**Kick-off memo: six-axis arc welding robot arm**

Small and medium metal shops can't find enough welders for repeat work. They buy complete cells through system integrators, who choose the robot from a catalogue. We need a six-axis arc welding arm, delivered ready to anchor to a shop floor, with wire feeder and torch. It is a middle-priced product. Price decides many orders, but a stopped cell costs the buyer more. Plan for 1,500 a year.

**Work**
- Payload 6 kg. Reach 1,374 mm from the waist axis to the wrist centre.
- Permitted load moments at the wrist: 16.1 N m on roll, 16.1 N m on bend, 5.3 N m on twist.
- Axis speeds of at least 150°/s for the first three axes, 330°/s for roll and bend, and 500°/s for twist.
- Travel of at least ±150° at the waist, ±240° in roll, ±105° in bend and ±360° in twist. At every waist angle the upper arm must lean 75° back and 120° forward.
- Repeatability ±0.2 mm. After a torch change the wire tip must return within 1 mm.
- Work lies on tables 700 to 900 mm high.

**Site**
- Indoors, with spatter, metal dust and daily knocks.
- The part anchored to the floor must fit in 600 × 600 mm. Total mass at most 300 kg.

**Interfaces**
- Control cabinet: three-phase 200 V, with 3.4 kW of rated motor power for the six axes.
- Welding source: up to 350 A at 80% duty, plus shielding gas. All lines must follow every movement.
- Customers' existing stands: four M16 threads at 300 × 230 mm, and two 12 mm locating pins 350 mm apart on a diagonal.
- Tools: a 40 H7 recess, and around it, on a 50 mm circle, four M6 threads and a 4 mm pin hole.

**Safety**
- ISO 10218-1 applies. No axis may drop when power fails, and a trapped person must be freed with the drives off.

Processes and suppliers are open.

# The design

## What 6 kg at 1,374 mm asks of the shoulder

A wrist moment of 16.1 N m lets the load's centre lie 16.1 / (6 × 9.81) = 0.27 m from the bend axis. The shoulder's worst case is the arm stretched level. With estimated masses:

(16 × 0.28 + 18 × 0.63 + 5.5 × 1.05 + 2.5 × 1.28 + 6 × 1.50 + 6 × 0.57) × 9.81 = 365 N m

The terms are upper arm, elbow housing, forearm, wrist, load, and feeder with harness. The stretched arm has an inertia of about 35 kg m² about the shoulder and 47 kg m² about the waist.

The links follow from the reach: 140 + 560 + √(210² + 640²) = 1,374 mm. The 210 mm step at the elbow puts the roll drive's 160 mm barrel beyond the elbow drive.

## Where the drives and cables go

| Choice | Taken | Rejected | Why |
|---|---|---|---|
| Height | 600 mm pedestal, shoulder at 1,045 mm | Arm on the floor | Its shoulder would be at 445 mm, below the table |
| Waist cables | Through a hollow joint, motor beside it | Motor in the centre, cables outside | An outside loop would have to take up 300° or more of swing |
| Upper arm | Held on one side | Fork with a second bearing | A fork needs another wall, bearing and aligned bore |
| Wrist | Bend motor in the forearm, twist motor in the wrist | Motors at the elbow, with nested shafts and bevel gears | The 0.6 kg twist motor costs the shoulder only 0.6 × 9.81 × 1.25 = 7 N m, and the forearm stays hollow |

The one-sided arm is little tilted at rest because the elbow housing brings the forearm back to the waist's centre plane. About 38 kg then acts some 60 mm beside the shoulder bearing: 38 × 9.81 × 0.06 = 22 N m of tilt. The waist's peak acceleration adds (35 + 0.14 × 37) × 20 = 800 N m, which the shoulder reducer's bearing must be shown to bear.

## Six drives within 3.4 kW

The motors are 1,500, 2 × 750, 2 × 150 and 100 W, which add up to 3,400 W. I assume 80% efficiency for the cycloidal drives and 70% for the belt-driven strain wave units. Usable torque is the lower of what the motor gives and what the reducer is rated for.

| Axis | Motor | Ratio | Usable, N m | Needed, N m | Speed | Motor rpm |
|---|---|---|---|---|---|---|
| Waist | 750 W | 164 | 313 | inertia only | 170°/s | 4,650 |
| Shoulder | 1,500 W | 164 | 412 | 365 | 190°/s | 5,190 |
| Elbow | 750 W | 149 | 245 | about 115 | 190°/s | 4,720 |
| Roll | 150 W | 81 | 27 | about 20 | 370°/s | 5,010 |
| Bend | 150 W | 87 | 22 | about 18 | 375°/s | 5,420 |
| Twist | 100 W | 57 | 5.4 | 5.3 | 600°/s | 5,710 |

All stay below the motors' 6,000 rpm. At its 940 N m peak the waist accelerates the stretched arm at up to 940 / 47 = 20 rad/s². Twist has only 2% in hand.

The waist's first gear pair has 0.16 mm of backlash. At full reach that is 0.16 / 72 / 32.5 × 1,374 = 0.09 mm, so this cheap first stage ahead of the reducer takes under a quarter of the 0.4 mm that ±0.2 mm allows.

Six M14 screws hold the upper arm by friction: 6 × 45 kN × 0.15 × 48 mm = 1.94 kN m, against the drive's 1.03 kN m peak. Hard washers spread their load on the aluminium.

## Stopping a runaway arm

Every axis motor has a spring-applied brake. Six buttons on the connector box release one brake each, with 24 V from the cabinet. In a power cut a 24 V battery of 7 Ah feeds them; it comes with the arm, together with its charger, and is fitted in the cabinet; neither is in the model yet. All six brakes draw 3 A, so even half its charge lasts 3.5 / 3 = 1.2 hours.

At full speed the shoulder brings 191 J from the arm, 47 J from the rotor and 29 J from weight, 267 J in all. A buffer that folds at 27 kN absorbs this in 10 of its 14 mm. If the motor still pushes with 1,029 N m, 116 mm from the axis, it takes 238 / (27 − 2.9 − 8.9) = 16 mm: the buffer must fold at 29 kN or more. The elbow's 75 J needs 6 mm at 12 kN. A folded buffer is renewed after the crash. At the waist a dog meets a 20 mm pin in a urethane sleeve.

## Pieces at 1,500 a year

| Pieces | Material | Process | What it asks of the shape |
|---|---|---|---|
| Base, turret | Cast iron | Sand casting, milling | Core windows, draft, about 3 mm of stock on machined faces |
| Upper arm, elbow housing, forearm, wrist body, feeder bracket, torch holder | A356-T6 | Sand casting, milling | Even walls: 8 mm in arm and housing, 5 mm in the forearm |
| Connector box, duct cover | A356 | Sand casting, milling | Open on one side |
| Pedestal | S235 | Sawn tube and laser-cut plates, welded | Top pads machined after welding |
| Lids, panels, motor plates | Steel or 5052 sheet | Laser, some folded | Flat outlines |
| Two round motor covers | DC01 | Spinning | Round, with large corners |
| Forearm and wrist covers, belt guard, conduit hoods | PC-ABS V0 | Injection moulding | Draft, thin even walls |
| Waist gears | 42CrMo4 | Turning, hobbing, hardening | Run-out neck for the hob |
| Roll ring and flange | 6061-T6 | Turning, drilling | Pilots and pin holes |
| Tool flange | C45 | Turning, drilling | The brief's tool face |

Sand casting suits this volume: patterns are affordable, and cores give hollow links that carry the harness. Welded links would need jigs and much more machining. Motors, reducers, belts, feeder, torch and shock sensor are bought.

## Getting power, gas and 350 A to the torch

Nine lines rise through a 40 mm passage in the waist. The sum of their squared diameters is 595 mm² against 40² = 1,600 mm², a fill of 37%, so they can twist loosely. Two 18 mm conduits carry power and signals past the shoulder and elbow. The welding cable runs outside the arm with the gas hose inside it. Its 70 mm² carries 350 × √0.8 = 313 A effective, or 4.5 A/mm².

The feeder sits on the elbow housing. It loads the shoulder, but keeps the wire's pushed length short.

## Building and opening it

The waist reducer, turret, base and cable tube are joined on the bench, then bolted to the pedestal. Waist motor, connector box, shoulder drive, upper arm, elbow housing, forearm and wrist follow. The roll drive is tensioned on the bench and enters the barrel as one unit. Harness and covers come next, then feeder and torch. Hatches reach the arm's cable clamp, the roll belt and the harness plugs. The encoder battery lifts out with its own lid.

## Check against the brief

The model that follows doesn't yet have what the torch cable needs to follow roll and twist together; this holds up its release.

| Target | Verdict |
|---|---|
| 6 kg, 1,374 mm | Met by geometry and drive torque; the link masses are to be weighed |
| Wrist moments | Met for roll and bend; twist has 5.4 N m for 5.3 and is to be tested with the torch cable's drag; over 0.1 N m calls for a larger reducer |
| Speeds | Met: 170, 190, 190, 370, 375 and 600°/s |
| Waist, roll, bend, twist travel | Met: ±170, ±270, ±120 and ±400° |
| Upper arm 75° back, 120° forward | Met: 90° back, and 125° forward at every waist angle |
| ±0.2 mm repeatability | To be tested |
| Torch back within 1 mm | To be tested; dowels in each joint, estimate 0.5 mm |
| Tables of 700 to 900 mm | Met: shoulder at 1,045 mm; a nozzle pointing down puts the wrist 450 mm above its tip, at most at 1,350 mm, where it reaches 140 + √(1,234² − 305²) = 1,336 mm |
| Floor area | Met: 500 × 500 mm |
| 300 kg | Met: 264 kg |
| 200 V, 3.4 kW | Met: 200 V motors, 3,400 W in all |
| 350 A at 80% | Conductor sized; temperature to be tested. The air-cooled torch's duty at 350 A isn't stated; below 80% a stronger one is needed |
| Lines follow every movement | Missed by the torch cable: with the wrist straight, the brief's 240 + 360 = 600° of roll and twist wind it 1.7 times round the forearm. All lines to be tested, above all the torch cable at the ends of roll and twist |
| Stand and tool interfaces | Met: M16 holes at 300 × 230 mm, 12 H7 holes 350 mm apart; 40 H7, four M6 and a 4 mm pin hole on 50 mm |
| Spatter, dust, knocks | To be tested |
| ISO 10218-1, brakes and release | Provided, but for the battery for release in a power cut; the shoulder's brake holds 8 × 164 = 1,312 N m against 365; to be assessed and tested |
| Middle price | Not costed; due before release |
| Few stoppages | Not shown; lives of reducers, belts and cables to be worked out |

Some points stay open:
- **Forward overrun:** the shoulder's range ends at 145°. The arm touches the duct's front cap at about 155°, and the buffer lets it run up to 1.5 + 7 = 8.5° past the limit, to 153.5°. With a limit of 155° it would strike the cap or the pedestal top before the buffer had folded. Since only the buffer stops a runaway arm, the upper arm's lug is wide enough to meet it at 146.5°. That leaves about 1.5°, so clearance over the full 14 mm is to be checked.
- **Connector box:** with the waist beyond −125° or +145°, the arm can reach the box and its plugs from 125° forward. The controller's settings must be made to bar that zone.
- **Elbow overrun:** with the forearm cover turned toward the shoulder, the cover is struck before the buffer and must be renewed too. The elbow's limit and lug must move so that the buffer folds first.
- **Torch cable:** may the controller limit roll and twist together while the torch is fitted? Otherwise the buyer needs a roll drive and wrist hollow enough for the cable and a torch that swivels on it, with new drives and at a higher price.

design.py (build123d, millimetres) builds the pieces and their assembly, and ends with product, the parts list, where each made piece names the folder of its shop programs. Its other words: bodies: what moves as one, the first standing still; joins: how the copies of a body hold; joints: a tree, each at 0 in the pose drawn; stops: copies that meet at the end of a range; couples: gears, screws, belts and cables; cables: drawn only; order: each copy with the way it comes from, and how far; show: about six seconds of the product at work; stands: false if it is held, hung or bolted down; mounted: what a wall, door or bench holds; yearly: how many are made in a year; spec: the ratings, loads, sizes and flows of such a product; drives: what moves each axis; tools: tool points with their payload; tolerances: datums, sizes and fits that matter, by piece. Part 1 of 5:

FILE: design.py
"""Six-axis arc welding robot, 6 kg and 1,374 mm, on its pedestal, with wire feeder and torch."""
import math
from bisect import bisect
from collections import namedtuple
from functools import cache
from itertools import accumulate

from build123d import *


# ---------------------------------------------------------------- axes and pose
PEDESTAL_HEIGHT = 600
SHOULDER_X, SHOULDER_Z = 140, 445
ARM_LENGTH = 560
ROLL_Z = 210  # elbow to the forearm's line
WRIST_X = 640  # elbow to the wrist point
FLANGE_X = 135  # wrist point to the tool flange
POSE = {"waist": -19, "shoulder": 57, "elbow": 2.4, "roll": 35, "bend": 0, "twist": 0}
LIMITS = {"waist": (-170, 170), "shoulder": (-90, 145), "elbow": (-180, 85), "roll": (-270, 270), "bend": (-120, 120), "twist": (-400, 400)}

FLOOR = Rot(0, 0, -POSE["waist"])  # the arm points along x
BASE = FLOOR * Pos(0, 0, PEDESTAL_HEIGHT)
TURRET = BASE * Rot(0, 0, POSE["waist"])
ARM = TURRET * Pos(SHOULDER_X, 0, SHOULDER_Z) * Rot(0, POSE["shoulder"], 0)
ELBOW = ARM * Pos(0, 0, ARM_LENGTH) * Rot(0, POSE["elbow"], 0)
ROLL = ELBOW * Pos(0, 0, ROLL_Z)
FOREARM = ROLL * Rot(POSE["roll"], 0, 0)
WRIST = FOREARM * Pos(WRIST_X, 0, 0) * Rot(0, 0, POSE["bend"])
TOOL = WRIST * Rot(POSE["twist"], 0, 0)

DRAFT = 1.5
STOCK = 3  # on cast faces that are machined
LEAD = 0.5  # chamfer of seats and shaft ends
EDGE_BREAK = 0.3  # square edges of the pedestal's plates and the large castings are chamfered by so much, small pieces are tumbled
PLAY = 0.04  # of a spigot in its H7 seat, taken off the spigot
GLAND, GROOVE, GROOVE_WIDTH = 1.15, 1.55, 2.7  # for O-rings of 1.5 and 2 mm, squeezed by 23%
SEAL_LEAD, SEAL_LEAD_ANGLE = 2.5, 20  # the cone at the mouth of a bore that an O-ring is pushed into
PITCH = {3: 0.5, 4: 0.7, 5: 0.8, 6: 1, 8: 1.25, 10: 1.5, 12: 1.75, 14: 2, 16: 2}
CLEAR = {3: 3.4, 4: 4.5, 5: 5.5, 6: 6.6, 8: 9, 10: 11, 14: 15.5, 16: 18}
HEAD = {3: 5.5, 4: 7, 5: 8.5, 6: 10, 8: 13, 10: 16, 14: 21, 16: 24}  # ISO 4762
WASHER = {6: (12, 6.4, 1.6), 8: (16, 8.4, 1.6), 10: (20, 10.5, 2), 14: (28, 15, 2.5), 16: (30, 17, 3)}  # ISO 7089
DOWEL, SMALL_DOWEL, DOWEL_DEPTH = 8, 4, 10  # m6 pins in H7 holes
ORIGIN = (0, 0)


# ---------------------------------------------------------------- sketches and features
# A feature lies across an axis: "X" is sketched in (y, z), "Y" in (x, z), "Z" in (x, y). An outline is a list of
# circles (u, v, r) that a band wraps anticlockwise; a negative r is a hollow corner.
def plane(axis, level):
    return Plane.XZ.offset(-level) if axis == "Y" else {"X": Plane.YZ, "Z": Plane.XY}[axis].offset(level) if isinstance(axis,
        str) else axis.offset(level)


def polar(radius, angle, at=ORIGIN):
    return at[0] + radius * math.cos(math.radians(angle)), at[1] + radius * math.sin(math.radians(angle))


def ring(d, count, start=0, at=ORIGIN):
    return [polar(d / 2, start + 360 * k / count, at) for k in range(count)]


def grid(us, vs):
    return [(u, v) for u in us for v in vs]


def turned(points, angle, at=ORIGIN):
    return [(*polar(math.hypot(u, v), math.degrees(math.atan2(v, u)) + angle, at), *rest) for u, v, *rest in points]


def disc(d, at=ORIGIN):
    return [(*at, d / 2)]


def oblong(u0, u1, v0, v1, r):
    return [(u0 + r, v0 + r, r), (u1 - r, v0 + r, r), (u1 - r, v1 - r, r), (u0 + r, v1 - r, r)]


def cornered(*corners):
    """The outline of a polygon whose corners (u, v, r) are rounded."""
    circles = []
    for before, (u, v, r), after in zip(corners[-1:] + corners, corners, corners[1:] + corners):
        a, b = (Vector(p[0] - u, p[1] - v).normalized() for p in (before, after))
        centre = Vector(u, v) + (a + b) * (r / abs(a.cross(b).Z))
        circles.append((centre.X, centre.Y, math.copysign(r, b.cross(a).Z)))
    return circles


def inset(outline, by):
    return [(u, v, r - by) for u, v, r in outline]


def arcs(outline):
    """Start, middle and end of the arc on each circle of an outline."""
    ways = [math.degrees(math.atan2(b[1] - a[1], b[0] - a[0]) - math.acos((a[2] - b[2]) / math.dist(a[:2], b[:2])))
        for a, b in zip(outline, outline[1:] + outline)]
    spans = [(a, (b - a) % 360 if c[2] > 0 else -((a - b) % 360)) for c, a, b in zip(outline, ways[-1:] + ways, ways)]
    return [[polar(c[2], start + turn * f, c) for f in (0, 0.5, 1)] for c, (start, turn) in zip(outline, spans)]


def rim(outline):
    if len(outline) == 1:
        return Wire.make_circle(outline[0][2], Plane((*outline[0][:2], 0)))
    bows = arcs(outline)
    return Wire([edge for a, b in zip(bows, bows[1:] + bows) for edge in (Edge.make_three_point_arc(*a), Edge.make_line(a[2], b[0]))])


def pad(axis, outline, start, end, draft=0, edge=0):
    """An outline extruded from start to end, with draft, and with its far edge rounded."""
    near, far = plane(axis, start), plane(axis, end)
    if draft:
        solid = Solid.make_loft([near * rim(outline), far * rim(inset(outline, abs(end - start) * math.tan(math.radians(draft))))], ruled=True)
    else:
        solid = Solid.extrude(Face(near * rim(outline)), far.origin - near.origin)
    return solid.fillet(edge, [e for e in solid.edges() if abs(far.to_local_coords(e @ 0.5).Z) < 1e-4]) if edge else solid


def hollow(axis, outline, start, end, edge=4):
    """A room that a sand core leaves: its box parts in the middle, and its edges are rounded."""
    middle = (start + end) / 2
    return [pad(axis, outline, middle, level, DRAFT, edge) for level in (start, end)]


def prism(axis, points, start, end):
    near, far = plane(axis, start), plane(axis, end)
    return Solid.extrude(Face(near * Wire.make_polygon(points)), far.origin - near.origin)


def place(axis, at, level, way=1, turn=0):
    """Where a round piece stands: its own z points along the axis, or against it."""
    flip = way * (-1 if axis == "Y" else 1) < 0
    return plane(axis, level).location * Pos(*at) * Rot(0, 0, turn) * Rot(180 * flip, 0, 0)


def spun(points, axis="Z", at=ORIGIN):
    """A half section of points (r, level) or (r, level, fillet), revolved."""
    with BuildPart() as part:
        with BuildSketch(Plane.XZ) as half:
            Polygon(*[p[:2] for p in points], align=None)
            for r, level, radius in (p for p in points if len(p) == 3):
                fillet(half.vertices().sort_by_distance((r, level, 0))[0], radius)
        revolve(axis=Axis.Z)
    return place(axis, at, 0) * part.part.solid()


def blend(part, radius, where):
    """Fillets the edges of a part in the making whose middles pass the test."""
    fillet([e for e in part.edges() if where(e @ 0.5)], radius)


def blend_root(part, radius, rim_level):
    """Fillets the edges that the last feature of a moulding has made, but for those on its rim."""
    fillet([e for e in part.edges(Select.NEW) if not on((e @ 0.5).Z, rim_level)], radius)


def on(value, level):
    return abs(value - level) < 0.01


class Facing(namedtuple("Facing", "axis span top floor")):
    """An open face, milled over span = (u0, u1, v0, v1)."""

    def solids(self):
        u0, u1, v0, v1 = self.span
        return [prism(self.axis, [(u0, v0), (u1, v0), (u1, v1), (u0, v1)], self.top, self.floor)]


class Recess(namedtuple("Recess", "axis outline top floor fit cored", defaults=(False, 0))):
    """A milled pocket or bore. A fit is H7 and has a lead-in; cored is the diameter that is open already."""

    def solids(self):
        if not self.fit:
            return [pad(self.axis, self.outline, self.top, self.floor)]
        (u, v, r), up = self.outline[0], math.copysign(LEAD, self.top - self.floor)
        return [spun([(0, self.floor), (r, self.floor), (r, self.top - up), (r + 2 * LEAD, self.top + up), (0, self.top + up)], self.axis, (u, v))]


class LeadIn(namedtuple("LeadIn", "axis outline top floor")):
    """The chamfer at the far end of a seat that is bored from the other side."""

    def solids(self):
        return Recess(self.axis, self.outline, self.top, self.floor, True).solids()


class SealLead(namedtuple("SealLead", "axis outline top floor")):
    """The shallow cone that eases an O-ring into a seat."""

    def solids(self):
        (u, v, r), flare = self.outline[0], abs(self.top - self.floor) * math.tan(math.radians(SEAL_LEAD_ANGLE))
        return [spun([(0, self.floor), (r, self.floor), (r + flare, self.top), (0, self.top)], self.axis, (u, v))]


class Groove(namedtuple("Groove", "axis outline top floor")):
    """A circlip's groove in a bore."""

    def solids(self):
        return [pad(*self)]


class Drilled(namedtuple("Drilled", "axis points d top floor kind", defaults=("drill",))):
    """Holes: "drill", "ream" (H7) or "flat" (counterbores and spot faces)."""

    def solids(self):
        return [pad(self.axis, disc(self.d, p), self.top, self.floor) for p in self.points]


class Tapped(namedtuple("Tapped", "axis points d top floor fine", defaults=(0,))):
    """Threads; the core hole goes two pitches deeper."""

    def solids(self):
        pitch, way = self.fine or PITCH[self.d], math.copysign(1, self.floor - self.top)
        core, end = (self.d - pitch) / 2, self.floor + 2 * pitch * way
        hole = spun([(0, self.top), (self.d / 2, self.top), (self.d / 2, self.floor), (core, self.floor), (core, end),
            (0, end + way * core * math.tan(math.radians(20)))])
        return [place(self.axis, p, 0) * hole for p in self.points]


def gland(axis, d, at, face, way):
    """The step round a bored seat in which a flange squeezes an O-ring, and the seat's lead-in under it."""
    floor = face + way * GLAND
    return [Recess(axis, disc(d + 4, at), face, floor, cored=d - 4), LeadIn(axis, disc(d, at), floor, floor + way)]


def sealed_seat(axis, outline, face, floor, cored=0):
    """The H7 seat of a spigot that carries an O-ring."""
    return [Recess(axis, outline, face, floor, True, cored), SealLead(axis, outline, face, face + math.copysign(SEAL_LEAD, floor - face))]


def machine(cuts):
    if cuts:
        add([solid for cut in cuts for solid in cut.solids()], mode=Mode.SUBTRACT)


class Turning(namedtuple("Turning", "start outside inside")):
    """A turned blank: steps (diameter, level where it ends) outside and inside, with chamfered corners.
    Two more sizes in a step give its end a taper, so deep and so long."""

    def side(self, steps, way):
        points, levels, radii = [], [self.start] + [s[1] for s in steps], [s[0] / 2 for s in steps]
        for k, r in enumerate(radii):
            first, last = k == 0 or (r - radii[k - 1]) * way > 0, k == len(radii) - 1 or (r - radii[k + 1]) * way > 0
            points += [(r - way * LEAD, levels[k]), (r, levels[k] + LEAD)] if first else [(r, levels[k])]
            deep, long = steps[k][2:] or (LEAD, LEAD)
            points += [(r, levels[k + 1] - long), (r - way * deep, levels[k + 1])] if last else [(r, levels[k + 1])]
        return points

    def solid(self):
        return spun(self.side(self.outside, 1) + self.side(self.inside, -1)[::-1])

    def bore(self):
        return spun([(0, self.start), *self.side(self.inside, -1), (0, self.inside[-1][1])])


def section(x, u0, u1, w0, w1, power, mid):
    """A full, rounded section across x: u0 to u1 wide at the parting mid, and w0 to w1 along the pull."""
    u, half, edges = (u0 + u1) / 2, (u1 - u0) / 2, []
    for high in (w1 - mid, w0 - mid):
        lean, turns = math.tan(math.radians(2 * DRAFT)) * abs(high), [k * math.pi / 400 for k in range(401)]
        rise = [math.sin(t) ** (2 / power) if 0 < k < 400 else 0 for k, t in enumerate(turns)]
        fine = [Vector(x, u + (half - lean * r) * math.copysign(abs(math.cos(t)) ** (2 / power), math.cos(t)), mid + high * r)
            for t, r in zip(turns, rise)]
        run = [0, *accumulate((b - a).length for a, b in zip(fine, fine[1:]))]
        spots = [(bisect(run, s := run[-1] * k / 12) - 1, s) for k in range(1, 12)]
        points = [fine[0], *(fine[i] + (fine[i + 1] - fine[i]) * ((s - run[i]) / (run[i + 1] - run[i])) for i, s in spots), fine[-1]]
        ways = [Vector(0, -lean, way * high).normalized() * (run[-1] / 12) for way in (1, -1)]
        edges.append(Edge.make_spline(points, ways, parameters=list(range(13)), scale=False))
    return Wire(edges)


def sculpted(rows, at, mid, wall=0, span=None):
    """A smooth solid through rows (x, u0, u1, w0, w1, power); with a wall, the room inside it over span."""
    rates = [[(q - p) / (b[0] - a[0]) for p, q in zip(a, b)] for a, b in zip(rows, rows[1:])]
    slopes = [rates[0], *([2 * p * q / (p + q) if p * q > 0 else 0 for p, q in zip(a, b)] for a, b in zip(rates, rates[1:])), rates[-1]]
    (first, last), wires = span or (rows[0][0], rows[-1][0]), []
    for x in (first + (last - first) * i / 16 for i in range(17)):
        k = min(bisect([r[0] for r in rows], x), len(rows) - 1) - 1
        h = rows[k + 1][0] - rows[k][0]
        t = (x - rows[k][0]) / h
        r = [(1 + 2 * t) * (1 - t) ** 2 * a + t * (1 - t) ** 2 * h * p + t * t * (3 - 2 * t) * b + t * t * (t - 1) * h * q for a, b, p,
            q in zip(rows[k], rows[k + 1], slopes[k], slopes[k + 1])]
        wires.append(at * section(x, r[1] + wall, r[2] - wall, r[3] + wall, r[4] - wall, r[5], mid))
    return Solid.make_loft(wires)


def ridge(axis, low, high):
    """All between two levels at the parting y = 0, with draft to both sides: it shapes the stock on end faces."""
    drop = 400 * math.tan(math.radians(DRAFT))
    points = [(low, 0), (low + drop, -400), (high - drop, -400), (high, 0), (high - drop, 400), (low + drop, 400)]
    return prism("Z", points, -900, 900) if axis == "X" else prism("X", [p[::-1] for p in points], -900, 900)


def plate(axis, outline, start, end, cuts):
    with BuildPart() as part:
        add(pad(axis, outline, start, end))
        machine(cuts)
    return part.part


def finished(blank, cuts):
    with BuildPart() as part:
        add(blank)
        machine(cuts)
    return part.part


# ---------------------------------------------------------------- sizes of the bought drives
Servo = namedtuple("Servo", "watts torque brake square length flange spigot circle screw shaft reach kg")
SERVO_1500 = Servo(1500, 4.78, 8, 100, 168, 10, 95, 115, 8, 19, 45, 6.2)
SERVO_750 = Servo(750, 2.39, 3.8, 80, 130, 8, 70, 90, 5, 19, 35, 3.1)
SERVO_150 = Servo(150, 0.48, 0.5, 40, 108, 5, 30, 46, 4, 8, 25, 0.7)
SERVO_100 = Servo(100, 0.32, 0.38, 40, 102, 5, 30, 46, 4, 8, 25, 0.6)

# Levels count from the case's seat toward the output.
Cycloid = namedtuple("Cycloid", "ratio torque d flange body spigot nose output face circle screw screws out_screw out_points pin bore ring kg")
WAIST_GEAR = Cycloid(32.5, 490, 222, 26, 182, 10, 48, 150, 56, 202, 10, 8, 10, ring(116, 9), (-58, 0), 70, 175, 14.6)
SHOULDER_GEAR = Cycloid(164, 412, 190, 22, 160, 14, 32, 140, 45, 175, 8, 16, 14, ring(96, 3, 12) + ring(96, 3, 48), (0, 48), 32, 155, 9.3)
ELBOW_GEAR = Cycloid(149, 245, 145, 20, 124, 12, 29, 105, 42, 135, 6, 16, 10, ring(72, 3, 12) + ring(72, 3, 48), (0, 36), 32, 118, 4.7)
OUTPUT_THREAD = 22
# Grease goes in on the motor's side of each cycloidal reducer, passes its cranks, discs and bearings, and leaves on the output's side
OUTLET, OUTLET_PITCH, OUTLET_THREAD, OUTLET_PLUG = 12, 1.5, 13, 10  # for a taper plug DIN 906 M12x1.5

Wave = namedtuple("Wave",
    "size ratio torque d flange circle screws screw body depth output face out_circle out_screws shaft bore hub hub_end hub_circle kg")
ROLL_GEAR = Wave(25, 50, 39, 115, 9, 102, 12, 4, 90, 27, 76, 21, 57, 12, 35, 29, 42, 34, 35.5, 2.05)
BEND_GEAR = Wave(17, 80, 22, 84, 7, 74, 12, 3, 64, 22, 54, 17, 40, 12, 24, 19, 32, 29, 25.5, 0.85)
TWIST_GEAR = Wave(14, 50, 5.4, 74, 7, 64, 8, 3, 54, 22, 45, 19, 32, 8, 18, 14, 27, 29, 20.5, 0.65)

BELT_PITCH, BELT_WIDTH, BELT_LAND = 5, 9, 0.57  # HTD 5M
GAP_DEPTH, GAP_ROOT, GAP_TIP, GAP_MOUTH = 2.16, 1.56, 0.48, 4.12  # HTD 5M pulley groove, JB/T 7512.2: its flanks open by 7 degrees
TOOTH_HEIGHT, TOOTH_RADIUS = 2.06, 1.49  # HTD 5M belt
PULLEY_FLANGE, PULLEY_WIDTH = {21: 36, 24: 42, 26: 45}, 10.4
# The bend belt's centres are over eight pulley diameters, so its driven pulley has two flanges too, held by rolled lips
FLANGE_SEAT, FLANGE_SHEET, FLANGE_LIP = 35, 0.5, 36.4
BELT_LEVEL = 18  # motor face to the middle of its belt
MOTOR_PLATE = 4
Belt = namedtuple("Belt", "teeth motor_teeth length centres")
ROLL_BELT, BEND_BELT, TWIST_BELT = Belt(39, 24, 265, 52.4), Belt(26, 24, 800, 337.5), Belt(24, 21, 190, 38.7)


def motor_holes(servo, at=ORIGIN):
    return ring(servo.circle, 4, 45, at)


def case_holes(gear, at=ORIGIN):
    return ring(gear.circle, gear.screws, 0, at)


def grease_outlet(axis, at, face, floor, bore=OUTLET - OUTLET_PITCH):
    end = face + math.copysign(OUTLET_THREAD, floor - face)
    return [Drilled(axis, [at], bore, face, floor), Tapped(axis, [at], OUTLET, face, end, OUTLET_PITCH)]


# ---------------------------------------------------------------- end stops and mastering
# Shoulder and elbow: a flat end of the upper arm's lug runs square onto a crash buffer at either end of a steel block. Under
# its urethane pad the buffer is an aluminium tube that folds at an even force over 14 mm, and is renewed after a crash.
# At full speed and reach the shoulder brings 191 J, its rotor 47 J and the arm's weight 29 J: 10 mm at 27 kN, where the
# dowel alone shears at 65 kN. The elbow brings 75 J: 6 mm at 12 kN
STOP_LENGTH, STOP_BAR, STOP_MITRE, STOP_SEAT, STOP_SCREWS = 72, 30, 25, -45, grid((-14, 14), (0,))
BUFFER, BUFFER_HEIGHT, BUFFER_STUD, BUFFER_PAD, BUFFER_STROKE, LUG, LUG_CORNER = 30, 19, 8, 4, 14, 34, 4
Buffer = namedtuple("Buffer", "wall kilonewtons")
SHOULDER_BUFFER, ELBOW_BUFFER = Buffer(2, 27), Buffer(1.2, 12)
OVERRUN = 1.5  # degrees from the controller's limit to the buffer
BUFFER_SEATS = [Plane((side * STOP_LENGTH / 2, 0, BUFFER_HEIGHT), z_dir=(*polar(1, 90 - side * (90 + STOP_MITRE)), 0)) for side in (-1, 1)]
STOP_BLOCK_CUTS = [Drilled("Z", STOP_SCREWS, 17, STOP_BAR, STOP_BAR - 10, "flat"), Drilled("Z", STOP_SCREWS, CLEAR[10], STOP_BAR - 10, 0),
    Drilled("Z", [ORIGIN], DOWEL, 0, DOWEL_DEPTH + 1, "ream")]
BUFFER_THREADS = [Tapped(seat, [ORIGIN], 8, 0, -BUFFER_STUD - 2) for seat in BUFFER_SEATS]


class Stop(namedtuple("Stop", "radius angle at")):
    """Where a stop block lies, seen from its joint's axis."""

    def points(self, points):
        """From the block's middle (u along it, v outward) to the casting's sketch."""
        return turned([(u, v + self.radius, *rest) for u, v, *rest in points], self.angle - 90, self.at)

    def lug(self, low, high):
        """The four corners of the lug that turns from low to high against the block, and the angle of its middle."""
        face = polar(BUFFER + LUG_CORNER, -STOP_MITRE, (STOP_LENGTH / 2, self.radius))
        corners = [polar(way * (LUG / 2 - LUG_CORNER), 90 - STOP_MITRE, face) for way in (-1, 1)]
        first = turned([(-u, v, LUG_CORNER) for u, v in corners], self.angle - 90 - low + OVERRUN)
        last = turned([(u, v, LUG_CORNER) for u, v in corners[::-1]], self.angle - 90 - high - OVERRUN)
        return first + last, self.angle + 180 - (low + high) / 2

    def cuts(self, top):
        under = [[(side * u, v, 11) for u, v in (polar(s, -STOP_MITRE, (STOP_LENGTH / 2, 0)) for s in (8, BUFFER - 2))] for side in (-1, 1)]
        return [Recess("Y", self.points(oblong(-50, 50, -17, 19, 8.5)), top, STOP_SEAT),
            *(Recess("Y", self.points(outline), top, STOP_SEAT - 2) for outline in under),
            Tapped("Y", self.points(STOP_SCREWS), 10, STOP_SEAT, STOP_SEAT + 18),
            Drilled("Y", self.points([ORIGIN]), DOWEL, STOP_SEAT, STOP_SEAT + DOWEL_DEPTH, "ream")]


# Mastering: at these angles a 6 mm gauge pin passes from link to link. At the wrist one pin sets bend and twist: it stands
# in a gauge on the tool flange's seat and dowel, and runs through the wrist's rib into the forearm's nose
GAUGE_PIN, MASTER = 6, {"waist": 0, "shoulder": 55, "elbow": -90, "roll": 0, "bend": 0, "twist": 0}
WAIST_GAUGE, ROLL_GAUGE, WRIST_GAUGE = (-60, 122), (0, -66), (0, 89)
SHOULDER_GAUGE, ELBOW_GAUGE = 113, 106  # radius, in the middle of each lug
RING_PIN, FOREARM_PIN = (0, 72), (0, 64)  # diamond pins clock the roll's ring and flange, which have its gauge holes, on their links


def gauge_hole(axis, at, top, floor):
    return Drilled(axis, [at], GAUGE_PIN, top, floor, "ream")


# ---------------------------------------------------------------- pedestal
COLUMN, COLUMN_WALL, COLUMN_CORNER, COLUMN_X = 300, 8, 16, -26
TOP_PLATE, FLOOR_PLATE = 20, 20
TOP_OUTLINE = oblong(-182, 228, -155, 155, 8)
FLOOR_OUTLINE = oblong(COLUMN_X - 250, COLUMN_X + 250, -250, 250, 20)
FOOT_BOLTS = grid((-150, 150), (-115, 115))
FOOT_DOWEL, FOOT_HOLES = 12, grid((-115, 115), (-132, 132))  # 12 H7 locating holes; two across from each other are pinned
TOP_STOCK, TOP_HOLE = 2, 100
TOP_PADS = [Recess("Z", oblong(*span, -170, 170, 11), TOP_STOCK, 0) for span in ((-194, -80), (80, 240))]
TOP_HOLES = [Tapped("Z", FOOT_BOLTS, 16, 0, -TOP_PLATE - 4), Drilled("Z", FOOT_HOLES[::3], FOOT_DOWEL, 0, -TOP_PLATE - 5, "ream")]
ANCHOR_HOLES = Drilled("Z", grid((COLUMN_X - 205, COLUMN_X + 205), (-205, 205)), 22, FLOOR_PLATE, 0)  # M20 floor anchors
COLUMN_LENGTH = PEDESTAL_HEIGHT - TOP_PLATE - FLOOR_PLATE


def make_floor_plate():
    return plate("Z", FLOOR_OUTLINE, 0, FLOOR_PLATE, [ANCHOR_HOLES])


def make_pedestal_column():
    with BuildPart() as column:
        with BuildSketch():
            RectangleRounded(COLUMN, COLUMN, COLUMN_CORNER)
            RectangleRounded(COLUMN - 2 * COLUMN_WALL, COLUMN - 2 * COLUMN_WALL, COLUMN_CORNER - COLUMN_WALL, mode=Mode.SUBTRACT)
        extrude(amount=COLUMN_LENGTH)
    return column.part


def pedestal_top_blank():
    return plate("Z", TOP_OUTLINE, -TOP_PLATE, TOP_STOCK, [Drilled("Z", [ORIGIN], TOP_HOLE, TOP_STOCK, -TOP_PLATE)])


def make_pedestal_top():
    return finished(pedestal_top_blank(), TOP_PADS + TOP_HOLES)


# ---------------------------------------------------------------- base
FOOT, FOOT_TOP = oblong(-172, 172, -150, 150, 14), 28
FOOT_FRONT, FOOT_ROUND = 170, 1.5  # the foot's top edge is cast round, and with a chamfer along its milled front
DRUM_D, DRUM_TOP = 290, 200
DECK_UNDER, DECK = 108, 130  # the waist reducer's output stands on the deck
NECK_X, NECK_HALF, NECK_TOP = -176, 96, 174
NECK_WINDOW = oblong(-62, 62, 22, 92, 14)
BOX_SCREWS = grid((-72, 72), (44, 146))
# The turret's dog meets a sleeved pin 1.3 degrees past the limit. The pin bears the drive's 940 N m at 300 MPa; a crash at
# full speed bends it by 15 mm at 13 kN, which spares the reducer, and it is renewed
STOP_RADIUS, STOP_PIN, STOP_PIN_DEPTH, STOP_SLEEVE = 158, 20, 50, 26
TUBE_D, TUBE_BORE, TUBE_TOP, TUBE_SCREWS = 50, 44, 260, ring(68, 4, 45)
DRAIN_HOLES = Drilled("Z", ring(200, 8), 7, DECK + 6, DECK_UNDER - STOCK - 1)
WAIST_OUTLET_ANGLE, WAIST_OUTLET_Z, WAIST_OUTLET_RADIUS = 100, 119, 34  # from under the reducer to the drum's far side
WAIST_OUTLET, WAIST_OUTLET_FACE = Plane((0, 0, WAIST_OUTLET_Z), z_dir=(*polar(1, WAIST_OUTLET_ANGLE), 0)), DRUM_D / 2 - 2
WAIST_OUTLET_CUTS = grease_outlet(WAIST_OUTLET, ORIGIN, WAIST_OUTLET_FACE, WAIST_OUTLET_RADIUS)
BASE_CUTS = [
    Facing("Z", (-145, 145, -145, 145), DRUM_TOP + STOCK, DRUM_TOP),
    DRAIN_HOLES,
    Facing("Z", (-186, 175, -152, 152), -STOCK, 0),
    Recess("Z", oblong(-95, 95, -170, 170, 12), 0, 5),
    Recess("Z", oblong(FOOT_FRONT, 194, -162, 162, 11), 0, FOOT_TOP + 3),  # reference edge
    Recess("Z", disc(140), DECK_UNDER - STOCK, DECK_UNDER),
    *gland("Z", TUBE_D, ORIGIN, DECK_UNDER, 1),
    Drilled("Z", WAIST_GEAR.out_points, 11, DECK_UNDER, DECK + 6),
    Tapped("Z", TUBE_SCREWS, 5, DECK_UNDER, DECK_UNDER + 12),
    Drilled("Z", FOOT_BOLTS, 18, 0, FOOT_TOP + 3),
    Drilled("Z", FOOT_HOLES, FOOT_DOWEL, 0, FOOT_TOP + 3, "ream"),
    Recess("Z", disc(WAIST_GEAR.output), DECK + 5, DECK, True),
    Recess("Z", disc(TUBE_D), DECK, DECK_UNDER - 1, True),
    Drilled("Z", FOOT_BOLTS, 32, FOOT_TOP + 8, FOOT_TOP, "flat"),
    Drilled("Z", [(-STOP_RADIUS, 0)], STOP_PIN, NECK_TOP, NECK_TOP - STOP_PIN_DEPTH, "ream"),
    Drilled("Z", [WAIST_GEAR.pin], DOWEL, DECK, DECK - DOWEL_DEPTH, "ream"),
    gauge_hole("Z", WAIST_GAUGE, DRUM_TOP, DRUM_TOP - 12),
    Drilled("Z", [polar(WAIST_OUTLET_RADIUS, WAIST_OUTLET_ANGLE)], 11, DECK, WAIST_OUTLET_Z - 5.5, "flat"),
    Facing("X", (-100, 100, -5, 180), NECK_X - 7, NECK_X),
    Tapped("X", BOX_SCREWS, 6, NECK_X, NECK_X + 14),
]


def base_outer():
    with BuildPart() as base:
        add(pad("Z", disc(DRUM_D), -STOCK, DRUM_TOP + STOCK, 1.1))
        add(pad("Z", oblong(NECK_X - 6, -60, -NECK_HALF, NECK_HALF, 9), -STOCK, NECK_TOP, 1.1, 4))
        add(pad("Z", FOOT, -STOCK, FOOT_TOP + 2, DRAFT, FOOT_ROUND))
        blend(base, 3, lambda p: on(p.Z, FOOT_TOP + 2) and math.hypot(p.X, p.Y) < DRUM_D / 2)
        bevel = [(FOOT_FRONT + u, FOOT_TOP + 2 - FOOT_ROUND + v) for u, v in ((4, -4), (4, 4), (-4, 4))]
        add(prism("Y", bevel, -DRUM_D, DRUM_D), mode=Mode.SUBTRACT)
        add(pad("Z", disc(DRUM_D - 30), DRUM_TOP + STOCK, DECK + 5, 2, 6), mode=Mode.SUBTRACT)
    return base.part


def base_room():
    return pad("Z", disc(DRUM_D - 26), -STOCK, DECK_UNDER - STOCK, DRAFT, 8) + pad("X", NECK_WINDOW, -90, NECK_X - 20)


def make_base():
    return finished(base_outer() - base_room(), BASE_CUTS + WAIST_OUTLET_CUTS)


WAIST_TUBE = Turning(DECK_UNDER - 5, [(80, DECK_UNDER), (TUBE_D - PLAY, TUBE_TOP, 1.5, 5)], [(TUBE_BORE, TUBE_TOP)])
WAIST_TUBE_CUTS = [Drilled("Z", TUBE_SCREWS, 5.5, DECK_UNDER - 5, DECK_UNDER + 1)]


def make_waist_tube():
    return finished(WAIST_TUBE.solid(), WAIST_TUBE_CUTS)


# ---------------------------------------------------------------- connector box
BOX_Y, BOX_Z, BOX_REAR, BOX_WALL = (-96, 200), (12, 176), -318, 8
SLOPE_ANGLE, SLOPE_FOOT = 62, 56
SLOPE = Plane((BOX_REAR, 0, SLOPE_FOOT), x_dir=(1, 0, 0)).rotated((0, -SLOPE_ANGLE, 0))  # u runs up the slope, v along y
PANEL, PANEL_LENGTH, PANEL_Y = 2.5, 130, (BOX_Y[0] + 3, BOX_Y[1] - 3)
PANEL_SCREWS = grid((16, 66, 116), (BOX_Y[0] + 8, BOX_Y[1] - 8))
LIP_SCREWS = grid((-80, -14, 52, 118, 184), (BOX_Z[0] + 8,))
SWITCH_AT, EARTH_AT = (-214, 76), (-240, 146)
BOX_WINDOW = oblong(-58, 58, 32, 92, 14)
BOARD_AT, BOARD_SIZE, BOARD_X = (128, 94), (84, 110), NECK_X - BOX_WALL - 8
BOARD_HOLES = grid((-37, 37), (-50, 50))
BUTTONS = grid((-222, -252), (50, 78, 106))  # brake release
# The battery hangs under its lid and lifts out with it, on a slack lead with a keyed plug
BATTERY_AT, BATTERY_HOLES, BATTERY_EARS, BATTERY_PLUG = (-216, -30), grid((-42, 42), (0,)), 9, (25, 0, 28)
BOX_LID, BOX_LID_SEAT, BOX_LID_SCREWS = oblong(-252, -180, -92, 28, 3), BOX_Z[1] - 3, grid((-245, -187), (-84, 21))  # over the battery
BOX_HOLES = Drilled("X", BOX_SCREWS, 6.6, NECK_X, NECK_X - BOX_WALL - 1)
BOX_CUTS = [
    Facing("X", (BOX_Y[0] - 2, BOX_Y[1] + 2, BOX_Z[0] - 2, BOX_Z[1] + 2), NECK_X + STOCK, NECK_X),
    Recess("X", BOX_WINDOW, NECK_X, NECK_X - BOX_WALL - 2),
    BOX_HOLES,
    Tapped("X", turned(BOARD_HOLES, 0, BOARD_AT), 3, BOARD_X, BOARD_X + 8),
    Facing("X", (BOX_Y[0], BOX_Y[1], BOX_Z[0], 70), BOX_REAR - STOCK, BOX_REAR),
    Tapped("X", LIP_SCREWS, 4, BOX_REAR, BOX_REAR + 10),
    Drilled("Y", BUTTONS, 20, BOX_Y[1], BOX_Y[1] - 3, "flat"),
    Tapped("Y", BUTTONS, 12, BOX_Y[1] - 3, BOX_Y[1] - 17, 1),
    Recess("Y", [(*EARTH_AT, 9), (*polar(24, 90, EARTH_AT), 9)], BOX_Y[1], BOX_Y[1] - 3),
    Tapped("Y", [EARTH_AT], 6, BOX_Y[1] - 3, BOX_Y[1] - 17),
    Drilled("Z", [SWITCH_AT], 24, BOX_Z[1], BOX_Z[1] - 1.5, "flat"),
    Tapped("Z", [SWITCH_AT], 12, BOX_Z[1] - 1.5, BOX_Z[1] - 13, 1),
    Recess("Z", oblong(-270, -164, -110, 30, 11), BOX_Z[1], BOX_LID_SEAT),
    Recess("Z", turned(oblong(-22, 22, -50, 50, 9), 0, BATTERY_AT), BOX_LID_SEAT, BOX_LID_SEAT - 10),
    Tapped("Z", BOX_LID_SCREWS, 4, BOX_LID_SEAT, BOX_LID_SEAT - 10),
    Facing(SLOPE, (-8, 146, BOX_Y[0], BOX_Y[1]), STOCK, 0),
    Tapped(SLOPE, PANEL_SCREWS, 4, 0, -10),
]


def connector_box_casting():
    with BuildPart() as box:
        add(pad("X", oblong(*BOX_Y, *BOX_Z, 6), NECK_X + STOCK, BOX_REAR - STOCK, 1.1))
        add(pad("X", oblong(BOX_Y[0] + 12, BOX_Y[1] - 12, BOX_Z[0] + 12, BOX_Z[1] - 8, 9), BOX_REAR - STOCK, NECK_X - BOX_WALL, 1.1, 3),
            mode=Mode.SUBTRACT)
        split(bisect_by=SLOPE.offset(STOCK - 1), keep=Keep.BOTTOM)
        add([pad("X", disc(11, p), NECK_X - 4, BOARD_X, 6) for p in turned(BOARD_HOLES, 0, BOARD_AT)])
    return box.part


def make_connector_box():
    return finished(connector_box_casting(), BOX_CUTS)


# ---------------------------------------------------------------- turret
SHOULDER = (SHOULDER_X, SHOULDER_Z)
TURRET_SEAT, CEILING, SEAL_SEAT, FUNNEL_SEAT, FUNNEL_D, WAIST_BORE = DECK + WAIST_GEAR.face, 228, 248, 282, 56, 54
Bearing = namedtuple("Bearing", "bore d width ball balls kilonewtons grams")
HUB_BEARING = Bearing(60, 78, 10, 4.5, 28, 11.4, 103)  # 6812, on the waist gear wheel's hub
# A 6807 carries the pinion 26 mm above the mesh. It floats in a seat that is bored in one set-up with the motor's
PINION_BEARING, PINION_BEARING_Z = Bearing(35, 47, 7, 3.5, 20, 4.9, 27), 236
HUB_TOP = CEILING + HUB_BEARING.width
TRAY_UNDER, TRAY_FLOOR, TRAY_TOP, TRAY_SIDE = 230, 244, 288, -112
TRAY = cornered((132, TRAY_SIDE - STOCK, 8), (140, -72, 10), (186, -66, 14), (186, 18, 14), (152, 30, 20), (105, 152, 40), (-148, 152, 30),
    (-194, 55, 30), (-194, -15, 30), (-156, -86, 20), (-118, TRAY_SIDE - STOCK, 10))
TRAY_WELL = cornered((20, -100, 12), (20, -68, 12), (-66, -68, 10), (-66, -22, 10), (-42, -16, 10), (-42, 58, 12), (-100, 58, 12), (-100, 138, 12),
    (-140, 138, 20), (-180, 52, 20), (-180, -12, 20), (-146, -76, 14), (-113, -100, 14))
TRAY_LID = cornered((30, TRAY_SIDE + 1, 3), (30, -63, 3), (-61, -63, 5), (-61, -26, 5), (-37, -20, 5), (-37, 63, 5), (-95, 63, 5), (-95, 150, 3),
    (-147, 150, 28), (-192, 55, 28), (-192, -15, 28), (-154, -85, 18), (-120, TRAY_SIDE + 1, 8))
TRAY_SCREWS = [(-186, 20), (-160, -65), (-161, 110), (-118, 144), (-95, -106), (25, -84)]
CHEEK_NEAR, CHEEK_FAR = -45, -6
CHEEK = [(*SHOULDER, 100), (44, 262, 8), (164, 262, 8)]
WEB = cornered((100, 280, 4), (100, 520, 6), (74, 552, 8), (8, 494, 8), (6, 448, 8), (18, 428, 10), (-30, 304, 4), (-30, 280, 4))
CHEEK_PANEL, PANEL_FOOT = -40, TRAY_TOP + 6  # sunk between the sloping rim and three upright ribs
CHEEK_PANELS = [cornered((-20, PANEL_FOOT, 4), (22, PANEL_FOOT, 4), (22, 408, 4)), oblong(34, 50, PANEL_FOOT, 398, 4),
    [(66, PANEL_FOOT + 4, 4), (126, PANEL_FOOT + 4, 4), (126, 338, 4), (*SHOULDER, -102), (66, 368, 4)]]
# Tray and cheek are a cored box with walls of 10 to 12. The cheek's two walls run down to the floor as ribs, and the cores
# come out through windows in the far and the front wall and under the duct
ROOM_FLOOR, ROOM_ROOF, MOTOR_SHELF = TRAY_UNDER + 10, TRAY_TOP - 10, 256
CHEEK_FOOT, CHEEK_FOOT_TOP, CHEEK_ROOM_Y = oblong(44, 165, -10, 16, 8), 340, (-30, 4)
CHEEK_ROOM = cornered((56, ROOM_FLOOR, 8), (200, ROOM_FLOOR, 8), (200, ROOM_ROOF, 8), (153, ROOM_ROOF, 8), (153, 328, 10), (56, 328, 10))
FAR_WINDOWS = [(-84, -48), (56, 84)]
TRAY_ROOMS = [cornered((68, 16, 8), (144, 16, 8), (97, 140, 12), (54, 140, 8)), oblong(-88, -44, 70, 140, 8),
    *(oblong(*span, 110, 165, 6) for span in FAR_WINDOWS), oblong(88, 116, -16, 36, 6),
    cornered((52, -130, 8), (119, -130, 8), (126, -42, 8), (32, -42, 8), (32, -88, 8), (52, -88, 8))]
SKIRT_UNDER, SKIRT_GROOVE = DRUM_TOP + 3, (113, 132, 221)  # from radius to radius, and its top
EYES, EYE_TOP = [(-36, -44), (-72, 90)], 366
WAIST_MODULE, WHEEL_TEETH, PINION_TEETH = 1.5, 96, 19
WAIST_MOTOR_ANGLE, WAIST_MOTOR_Z = 86, 274
WAIST_MOTOR = polar(WAIST_MODULE * (WHEEL_TEETH + PINION_TEETH) / 2, WAIST_MOTOR_ANGLE)
# The block lies close to the reducer and the lug's outer edge is bevelled, so that the folded forearm rolls past both
SHOULDER_STOP = Stop((SHOULDER_GEAR.d + STOP_BAR) / 2 + 1, 133, SHOULDER)
SHOULDER_LUG, SHOULDER_LUG_ANGLE = SHOULDER_STOP.lug(*(-end for end in LIMITS["shoulder"][::-1]))
SHOULDER_LUG_TIP, SHOULDER_LUG_RADIUS, SHOULDER_LUG_BEVEL = CHEEK_NEAR - 3, 124, 25  # the lug lies behind the arm's boss
SHOULDER_CUP_SCREWS = ring(176, 4, 56.25, SHOULDER)
DUCT_SCREWS = [(-102, 276), (40, 242)]
WAIST_DOG, DOG_UNDER = oblong(134, 176, -11, 11, 4), 206
WAIST_INLET, SHOULDER_INLET = (52, 38), polar(66, 270, SHOULDER)  # for grease
# The shoulder's cables pass under its cover's rim in a slit grommet. They and the waist's are clamped to the cheek
CHANNEL_Z, CHANNEL_FLOOR, GROMMET_X = (SHOULDER_Z - 10, SHOULDER_Z + 22), CHEEK_FAR - 14, (46, 60)
GROMMET_SEAT = oblong(*GROMMET_X, CHANNEL_Z[0] - 5, CHANNEL_Z[1] + 5, 4.5)
MOTOR_CHANNEL, CHANNEL_Y = oblong(28, 86, *CHANNEL_Z, 5.5), (CHEEK_FAR + CHANNEL_FLOOR) / 2
CHANNEL_LANES = {"shoulder power": SHOULDER_Z, "shoulder encoder": SHOULDER_Z + 14}
MOTOR_PAIR, WAIST_CLIP, SHOULDER_CLIP = 13, ((62, 318), 14), ((27, 410), -20)  # across two cables; each clip's screw and seat
# The welding current's terminal block stands on the tray's floor; its x runs with the current
TERMINAL_AT, TERMINAL_TURN, TERMINAL_SEAT, TERMINAL_SCREWS = (-119, -61), -40, TRAY_FLOOR - 2, grid((-27, 27), (0,))
TERMINAL_IN, TERMINAL_OUT = [(-17, 6, 12), (-17, -6, 12)], (17, 0, 25)
TURRET_CUTS = [
    Facing("Z", (-124, 124, -124, 124), TURRET_SEAT - STOCK, TURRET_SEAT),
    *sealed_seat("Z", disc(WAIST_GEAR.body), TURRET_SEAT, TURRET_SEAT + 12, 160),
    Recess("Z", disc(HUB_BEARING.d), CEILING, HUB_TOP, True),
    Recess("Z", disc(72), HUB_TOP, SEAL_SEAT, True),
    Recess("Z", disc(FUNNEL_D), SEAL_SEAT, FUNNEL_SEAT, True),
    Recess("Z", disc(WAIST_BORE), FUNNEL_SEAT, TRAY_TOP + 8),
    Tapped("Z", turned(case_holes(WAIST_GEAR), 22.5), 10, TURRET_SEAT, TURRET_SEAT + 22),
    gauge_hole("Z", WAIST_GAUGE, SKIRT_UNDER, TRAY_UNDER + 2),
    Drilled("Z", [WAIST_GAUGE], 8, TRAY_TOP, TRAY_UNDER),
    Recess("Z", turned(oblong(-43, 43, -43, 43, 11), 0, WAIST_MOTOR), TRAY_TOP + 1, WAIST_MOTOR_Z),
    Recess("Z", disc(SERVO_750.spigot + 4, WAIST_MOTOR), WAIST_MOTOR_Z, WAIST_MOTOR_Z - GLAND),
    Recess("Z", disc(SERVO_750.spigot, WAIST_MOTOR), WAIST_MOTOR_Z - GLAND, WAIST_MOTOR_Z - 4, True),
    Recess("Z", disc(PINION_BEARING.d + 5, WAIST_MOTOR), WAIST_MOTOR_Z - 4, PINION_BEARING_Z + PINION_BEARING.width + 1),
    Recess("Z", disc(PINION_BEARING.d, WAIST_MOTOR), PINION_BEARING_Z + PINION_BEARING.width + 1, PINION_BEARING_Z - 2, True),
    Drilled("Z", [WAIST_MOTOR], 38, PINION_BEARING_Z - 2, 197, "flat"),
    Tapped("Z", motor_holes(SERVO_750, WAIST_MOTOR), 5, WAIST_MOTOR_Z, WAIST_MOTOR_Z - 12),
    Recess("Z", oblong(-218, -193.4, -40, 30, 11), TRAY_UNDER + 26, TRAY_UNDER - 1),  # a flat where the gate is milled off
    Drilled("Z", EYES, 28, EYE_TOP + 10, EYE_TOP, "flat"),
    Tapped("Z", EYES, 10, EYE_TOP, EYE_TOP - 20),
    Tapped("Z", TRAY_SCREWS, 4, TRAY_TOP, TRAY_TOP - 10),
    Recess("Z", turned(oblong(-35, 35, -18, 18, 10.5), TERMINAL_TURN, TERMINAL_AT), TRAY_FLOOR + 4, TERMINAL_SEAT),
    Tapped("Z", turned(TERMINAL_SCREWS, TERMINAL_TURN, TERMINAL_AT), 4, TERMINAL_SEAT, TERMINAL_SEAT - 8),
    Drilled("Z", [WAIST_INLET], 16, TRAY_TOP, TRAY_TOP - 2, "flat"),
    Tapped("Z", [WAIST_INLET], 10, TRAY_TOP - 2, TRAY_TOP - 12, 1),
    Drilled("Z", [WAIST_INLET], 6, TRAY_TOP - 12, 222),
    Recess("Y", disc(290, SHOULDER), CHEEK_NEAR - 8, CHEEK_NEAR),  # the reducer's seat and the lug's track
    *sealed_seat("Y", disc(SHOULDER_GEAR.body, SHOULDER), CHEEK_NEAR, CHEEK_NEAR + 16),
    Recess("Y", disc(SERVO_1500.spigot, SHOULDER), CHEEK_NEAR + 16, CHEEK_FAR + 7, True),
    Tapped("Y", case_holes(SHOULDER_GEAR, SHOULDER), 8, CHEEK_NEAR, CHEEK_NEAR + 16),
    *SHOULDER_STOP.cuts(CHEEK_NEAR - 5),
    Facing("Y", (-125, 136, TRAY_UNDER + 1, TRAY_TOP + 2), TRAY_SIDE - STOCK, TRAY_SIDE),
    Recess("Y", oblong(-84, 10, TRAY_FLOOR + 2, TRAY_TOP + 20, 11), TRAY_SIDE, TRAY_SIDE + 20),
    Tapped("Y", DUCT_SCREWS, 6, TRAY_SIDE, TRAY_SIDE + 17),
    Recess("Y", disc(192, SHOULDER), CHEEK_FAR + 8, CHEEK_FAR, cored=90),
    *gland("Y", SERVO_1500.spigot, SHOULDER, CHEEK_FAR, -1),
    Recess("Y", MOTOR_CHANNEL, CHEEK_FAR + 6, CHANNEL_FLOOR),
    Recess("Y", GROMMET_SEAT, CHEEK_FAR + 6, CHANNEL_FLOOR),
    *[cut for at, y in (WAIST_CLIP, SHOULDER_CLIP) for cut in (Drilled("Y", [at], 20, y + 2, y, "flat"), Tapped("Y", [at], 4, y, y - 7))],
    Tapped("Y", [SHOULDER_INLET], 10, CHEEK_FAR, CHEEK_FAR - 10, 1),
    Drilled("Y", [SHOULDER_INLET], 8, CHEEK_FAR - 10, CHEEK_NEAR + 15),
    Tapped("Y", motor_holes(SERVO_1500, SHOULDER), 8, CHEEK_FAR, CHEEK_FAR - 14),
    Tapped("Y", SHOULDER_CUP_SCREWS, 4, CHEEK_FAR, CHEEK_FAR - 10),
    gauge_hole("Y", polar(SHOULDER_GAUGE, SHOULDER_LUG_ANGLE - MASTER["shoulder"], SHOULDER), CHEEK_FAR + 8, CHEEK_NEAR - 8),
]


def cheek_wedge():
    return prism("X", [(CHEEK_NEAR - 8.5, TRAY_UNDER), (CHEEK_FAR + 8.5, TRAY_UNDER), (CHEEK_FAR + 2, 580), (CHEEK_NEAR - 2, 580)], -100, 300)

def turret_outer():
    inner, outer, top = SKIRT_GROOVE
    with BuildPart() as cheek:
        add(pad("Y", CHEEK, -60, 10))
        add(pad("Y", WEB, -60, 10) & prism("X", [(-60, 270), (-29, 270), (-35, 560), (-60, 560)], -100, 300))
        add(pad("Y", SHOULDER_STOP.points(oblong(-32, 32, -40, STOP_BAR / 2, 8)), -60, 10))
        add(cheek_wedge(), mode=Mode.INTERSECT)
    with BuildPart() as turret:
        add(pad("Z", TRAY, TRAY_UNDER, TRAY_TOP, DRAFT))
        add(pad("Z", TRAY_WELL, TRAY_TOP, TRAY_FLOOR, 2, 4), mode=Mode.SUBTRACT)
        add(spun([(0, TRAY_UNDER), (0, CEILING), (86, CEILING, 4), (88, TURRET_SEAT - STOCK), (inner, TURRET_SEAT - STOCK), (inner + 1, top, 5),
            (outer, top, 5), (outer + 0.6, SKIRT_UNDER, 2), (DRUM_D / 2 - 3, SKIRT_UNDER, 2), (DRUM_D / 2 - 2, TRAY_UNDER)]))
        add(pad("Z", disc(20, [0.96 * c for c in WAIST_GAUGE]), TRAY_UNDER, SKIRT_UNDER, DRAFT))
        add(cheek.part)
        fillet(turret.edges(Select.NEW).filter_by(lambda e: (e @ 0.5).X < 150 and e.length > 100), 4)
        add(pad("Z", CHEEK_FOOT, TRAY_TOP - 2, CHEEK_FOOT_TOP, DRAFT, 6))
        add([pad("Y", panel, CHEEK_NEAR - 10, CHEEK_PANEL, 2, 3) for panel in CHEEK_PANELS], mode=Mode.SUBTRACT)
        (x, z), y = SHOULDER_CLIP
        add(pad("Y", [(x, z, 9), (x + 16, z, 9)], y - 14, y + 2, 3))
        add([pad("Z", disc(34, p), TRAY_TOP - 2, EYE_TOP + 2, DRAFT) for p in EYES])
        add(pad("Z", WAIST_DOG, TRAY_UNDER, DOG_UNDER, DRAFT, 2))
        add(pad("Z", [(-154, -87, 8), (-131, -103, 8)], TRAY_UNDER, 243, DRAFT, 3))  # ledge
        add(pad("Z", disc(14, (-193, 38)), TRAY_UNDER, 268, DRAFT, 4))  # rib
    return turret.part


def turret_rooms():
    round_pinion = [(70, 62, 6), (70, 132, 6), (-60, 132, 6), (-60, 78, 6), (-40, 78, 6), (*WAIST_MOTOR, -37), (44, 62, 6)]
    with BuildPart() as rooms:
        add([half for outline in TRAY_ROOMS for half in hollow("Z", outline, ROOM_FLOOR, ROOM_ROOF)])
        add(hollow("Z", round_pinion, ROOM_FLOOR, MOTOR_SHELF))
        add(hollow("Y", CHEEK_ROOM, *CHEEK_ROOM_Y))
    return rooms.part


def make_turret():
    return finished(turret_outer() - turret_rooms(), TURRET_CUTS)


DUCT = cornered((-114, TRAY_UNDER + 1, 10), (128, TRAY_UNDER + 1, 10), (128, 294, 10), (77, 312, 14), (2, 296, 40), (-114, 296, 10))
DUCT_FACE, DUCT_WALL = -185, 6
DUCT_APRON = TRAY_TOP - 5  # a back wall closes the duct where it stands above the turret
DUCT_SLOPE = Plane((102, -160, 303), x_dir=(1, 0, 0)).rotated((0, 19.4, 0))
DUCT_OUTLETS, WELD_OUTLET = grid((-14.5, 14.5), (0,)), (-164, 252)
TOP_SOCKET, FRONT_SOCKET = (-43, -161), (-134, 272)
FITTING, FITTING_THREAD, FITTING_HEIGHT, FITTING_SEAT = 20, 9, 26, 8  # M20x1.5; the conduit ends on its seat, 18 deep in its claws
DUCT_CUTS = [
    Facing("Y", (-116, 130, TRAY_UNDER, 314), TRAY_SIDE + 2, TRAY_SIDE),
    Drilled("Y", DUCT_SCREWS, 11, DUCT_FACE, TRAY_SIDE - 38, "flat"),
    Drilled("Y", DUCT_SCREWS, 6.6, TRAY_SIDE, TRAY_SIDE - 39),
    Recess(DUCT_SLOPE, oblong(-32, 32, -16, 16, 11), 1, -1.5),
    Tapped(DUCT_SLOPE, DUCT_OUTLETS, FITTING, -1.5, -15, 1.5),
    Drilled("Z", [TOP_SOCKET], 36, 297, 294.5, "flat"),
    Tapped("Z", [TOP_SOCKET], 20, 294.5, 286, 1.5),
    Facing("X", (DUCT_FACE, TRAY_SIDE, TRAY_UNDER, 300), 129, 126),
    Tapped("X", [FRONT_SOCKET], 20, 126, 117, 1.5),
    Tapped("X", [WELD_OUTLET], 25, 126, 115, 1.5),
]


def duct_cover_casting():
    with BuildPart() as duct:
        add(pad("Y", DUCT, TRAY_SIDE + 2, DUCT_FACE, 1.1, 5))
        add(pad("Y", inset(DUCT, DUCT_WALL), TRAY_SIDE + 2, DUCT_FACE + DUCT_WALL, 1.1, 2), mode=Mode.SUBTRACT)
        add([pad("Y", boss, DUCT_FACE + 3, TRAY_SIDE + 2, 1.1) for boss in (oblong(-112, -93, 266, 294, 9), disc(18, DUCT_SCREWS[1]))])
        add(pad(DUCT_SLOPE, oblong(-30, 25, -21, 16, 8), -3, -11.5, 3, 2))  # for the fittings' threads
        add(pad("Y", inset(DUCT, 2), TRAY_SIDE + 2, TRAY_SIDE - 4) & pad("Z", disc(600), DUCT_APRON, 320))
    return duct.part


def make_duct_cover():
    return finished(duct_cover_casting(), DUCT_CUTS)


# ---------------------------------------------------------------- upper arm
ELBOW_AT = (0, ARM_LENGTH)
ARM_INNER, ARM_SEAT, ARM_PARTING, ARM_POCKET, ARM_OUTER, ARM_WALL = -80, -90, -105, -114, -143, 8
ARM_PLANE = Plane((0, 0, 0), x_dir=(0, 0, 1), z_dir=(0, 1, 0))
ARM_ROWS = [(z, rear, front, ARM_OUTER, ARM_INNER - 2, 5) for z, rear, front in
            [(-35, -62, 62), (10, -84, 82), (55, -95, 78), (120, -105, 62), (195, -113, 44), (280, -115, 34), (358, -110, 35), (435, -100, 44),
                (508, -83, 58), (560, -66, 62), (588, -52, 52)]]
HOODS = [((-34, 205), 190), ((-18, 464), -14)]  # middle of the four screws, and turn
HOOD_SEAT, HOOD_SCREWS = ARM_OUTER + 2, grid((-31, 31), (-28, 28))
HOOD_FLANGE, HOOD_WINDOW = oblong(-38, 38, -48, 56, 10), oblong(-20, 20, -42, 22, 12)
HATCH, HATCH_WINDOW, HATCH_SEAT = oblong(-84, 4, 270, 370, 14), oblong(-68, -12, 286, 354, 12), ARM_INNER - 4
HATCH_SCREWS = grid((-75, -5), (279, 361))
ELBOW_STOP, ELBOW_LUG_TIP, ARM_BOSS_FACE = Stop(94, 71.5, ORIGIN), -54, -128
ELBOW_LUG, ELBOW_LUG_ANGLE = ELBOW_STOP.lug(*LIMITS["elbow"])
ELBOW_POST = polar(ELBOW_GAUGE, ELBOW_LUG_ANGLE, ELBOW_AT)
ARM_BOSS, ARM_BOSS_D = (47, 180), 22
HUB_FACE = 198  # the shoulder hub is faced inside its lug
ARM_CLIP, ARM_EARTH, ARM_FLOOR = (-24, 338), (-30, 308), -126  # bosses under the hatch
SHOULDER_CAP_Y, ELBOW_CAP_Y = ARM_OUTER - 1, ARM_OUTER + 4
ARM_OUTLETS = [(ORIGIN, SHOULDER_CAP_Y), (ELBOW_AT, ELBOW_CAP_Y)]  # for grease, under the caps
SHOULDER_CAP_SCREWS, ELBOW_CAP_SCREWS = ring(132, 3, 90), ring(104, 3, 90, ELBOW_AT)


def bolt_pockets(gear, at):
    """Three pockets, each round two screws of a reducer's output."""
    r = WASHER[gear.out_screw][0] / 2 + 4
    return [turned([(*gear.out_points[0], r), (*gear.out_points[3], r), (*polar(gear.output / 5, 30), 9)], a, at) for a in (0, 120, 240)]


ARM_ENDS = [(SHOULDER_GEAR, ORIGIN), (ELBOW_GEAR, ELBOW_AT)]
BUSH_D, OUTPUT_PILOT = 44, 40  # a stepped bush in a fine-bored seat centres each reducer's output by its H7 pilot bore
CENTRING_BUSH = Turning(-9, [(BUSH_D + 0.06, -0.5), (OUTPUT_PILOT - PLAY, 7)], [(32, 7)])
ARM_PINS = [p for gear, at in ARM_ENDS for p in turned([gear.pin], 0, at)]
ARM_CUTS = [
    Recess("Y", disc(HUB_FACE), ARM_INNER + STOCK, ARM_INNER),
    Recess("Y", disc(160, ELBOW_AT), ARM_INNER + STOCK, ARM_INNER),
    *[Recess("Y", disc(gear.output + 1, at), ARM_INNER, ARM_SEAT) for gear, at in ARM_ENDS],
    *[Recess("Y", disc(BUSH_D, at), ARM_SEAT, ARM_SEAT + CENTRING_BUSH.start, True) for _, at in ARM_ENDS],
    *[Drilled("Y", turned(gear.out_points, 0, at), CLEAR[gear.out_screw], ARM_SEAT, ARM_POCKET - 4) for gear, at in ARM_ENDS],
    Drilled("Y", ARM_PINS, DOWEL, ARM_SEAT, ARM_SEAT - DOWEL_DEPTH, "ream"),
    gauge_hole("Y", polar(SHOULDER_GAUGE, SHOULDER_LUG_ANGLE), SHOULDER_LUG_TIP, SHOULDER_LUG_TIP - 12),
    gauge_hole("Y", ELBOW_POST, ELBOW_LUG_TIP, ARM_PARTING - 2),
    Drilled("Y", [ARM_CLIP, ARM_EARTH], 18, ARM_FLOOR + STOCK, ARM_FLOOR, "flat"),
    Tapped("Y", [ARM_CLIP, ARM_EARTH], 6, ARM_FLOOR, ARM_FLOOR - 10.5),
    Recess("Y", oblong(-36, 36, -130, -104.5, 11), ARM_INNER, ARM_PARTING - 8),  # a flat where the gate is milled off
    Recess("Y", inset(HATCH, -1), ARM_INNER, HATCH_SEAT),
    Tapped("Y", HATCH_SCREWS, 4, HATCH_SEAT, HATCH_SEAT - 10),
    Recess("Y", disc(170), ARM_OUTER - 5, SHOULDER_CAP_Y),
    Recess("Y", disc(126, ELBOW_AT), ARM_OUTER - 3, ELBOW_CAP_Y),
    *[Recess("Y", turned(inset(HOOD_FLANGE, -1), turn, at), ARM_OUTER - 3, HOOD_SEAT) for at, turn in HOODS],
    *[Drilled("Y", turned(gear.out_points, 0, at), WASHER[gear.out_screw][0] + 3, ARM_POCKET - 6, ARM_POCKET, "flat")
        for gear, at in ARM_ENDS],
    *[Tapped("Y", turned(HOOD_SCREWS, turn, at), 4, HOOD_SEAT, HOOD_SEAT + 11) for at, turn in HOODS],
    Drilled("Y", [ELBOW_POST], CLEAR[GAUGE_PIN], ARM_OUTER, ARM_PARTING),
    *[cut for at, y in ARM_OUTLETS for cut in grease_outlet("Y", at, y, ARM_SEAT + CENTRING_BUSH.start + 1, 8)],
    Tapped("Y", SHOULDER_CAP_SCREWS, 4, SHOULDER_CAP_Y, SHOULDER_CAP_Y + 10),
    Tapped("Y", ELBOW_CAP_SCREWS, 4, ELBOW_CAP_Y, ELBOW_CAP_Y + 10),
]


def bevelled_lug(outline):
    root, tip, r = ARM_INNER - 3, SHOULDER_LUG_TIP, SHOULDER_LUG_RADIUS
    flare = (tip - root) * math.tan(math.radians(SHOULDER_LUG_BEVEL))
    with BuildPart() as lug:
        add(pad("Y", outline, root, tip, DRAFT))
        add(spun([(0, root), (r + flare, root), (r, tip), (0, tip)], "Y"), mode=Mode.INTERSECT)
        fillet(lug.faces().sort_by(lambda f: f.normal_at().Y)[-2:].edges(), 2)
    return lug.part


def arm_lugs():
    """The shoulder's lug is a curved, bevelled wall on an ear; the elbow's is a post."""
    inner, outer = (math.hypot(*corner[:2]) for corner in SHOULDER_LUG[:2])
    wall = [*SHOULDER_LUG[:2], (0, 0, outer + LUG_CORNER - 0.2), *SHOULDER_LUG[2:]]
    ear = inset(wall[1:4] + [(*polar(86, SHOULDER_LUG_ANGLE + a), 12) for a in (24, -24)], -1)
    boss = [(*polar(ELBOW_GAUGE, ELBOW_LUG_ANGLE + a, ELBOW_AT), 12) for a in (-1.5, 1.5)]
    return [*(pad("Y", ear, ARM_PARTING, end, DRAFT, edge) for end, edge in ((ARM_INNER - 3, 0), (ARM_PARTING - 5, 3))),
        bevelled_lug(wall + [(0, 0, LUG_CORNER + 0.2 - inner)]),
        pad("Y", turned(ELBOW_LUG, 0, ELBOW_AT), ARM_PARTING, ELBOW_LUG_TIP, 1.1, 2), pad("Y", boss, ARM_PARTING, ARM_BOSS_FACE, DRAFT, 3)]
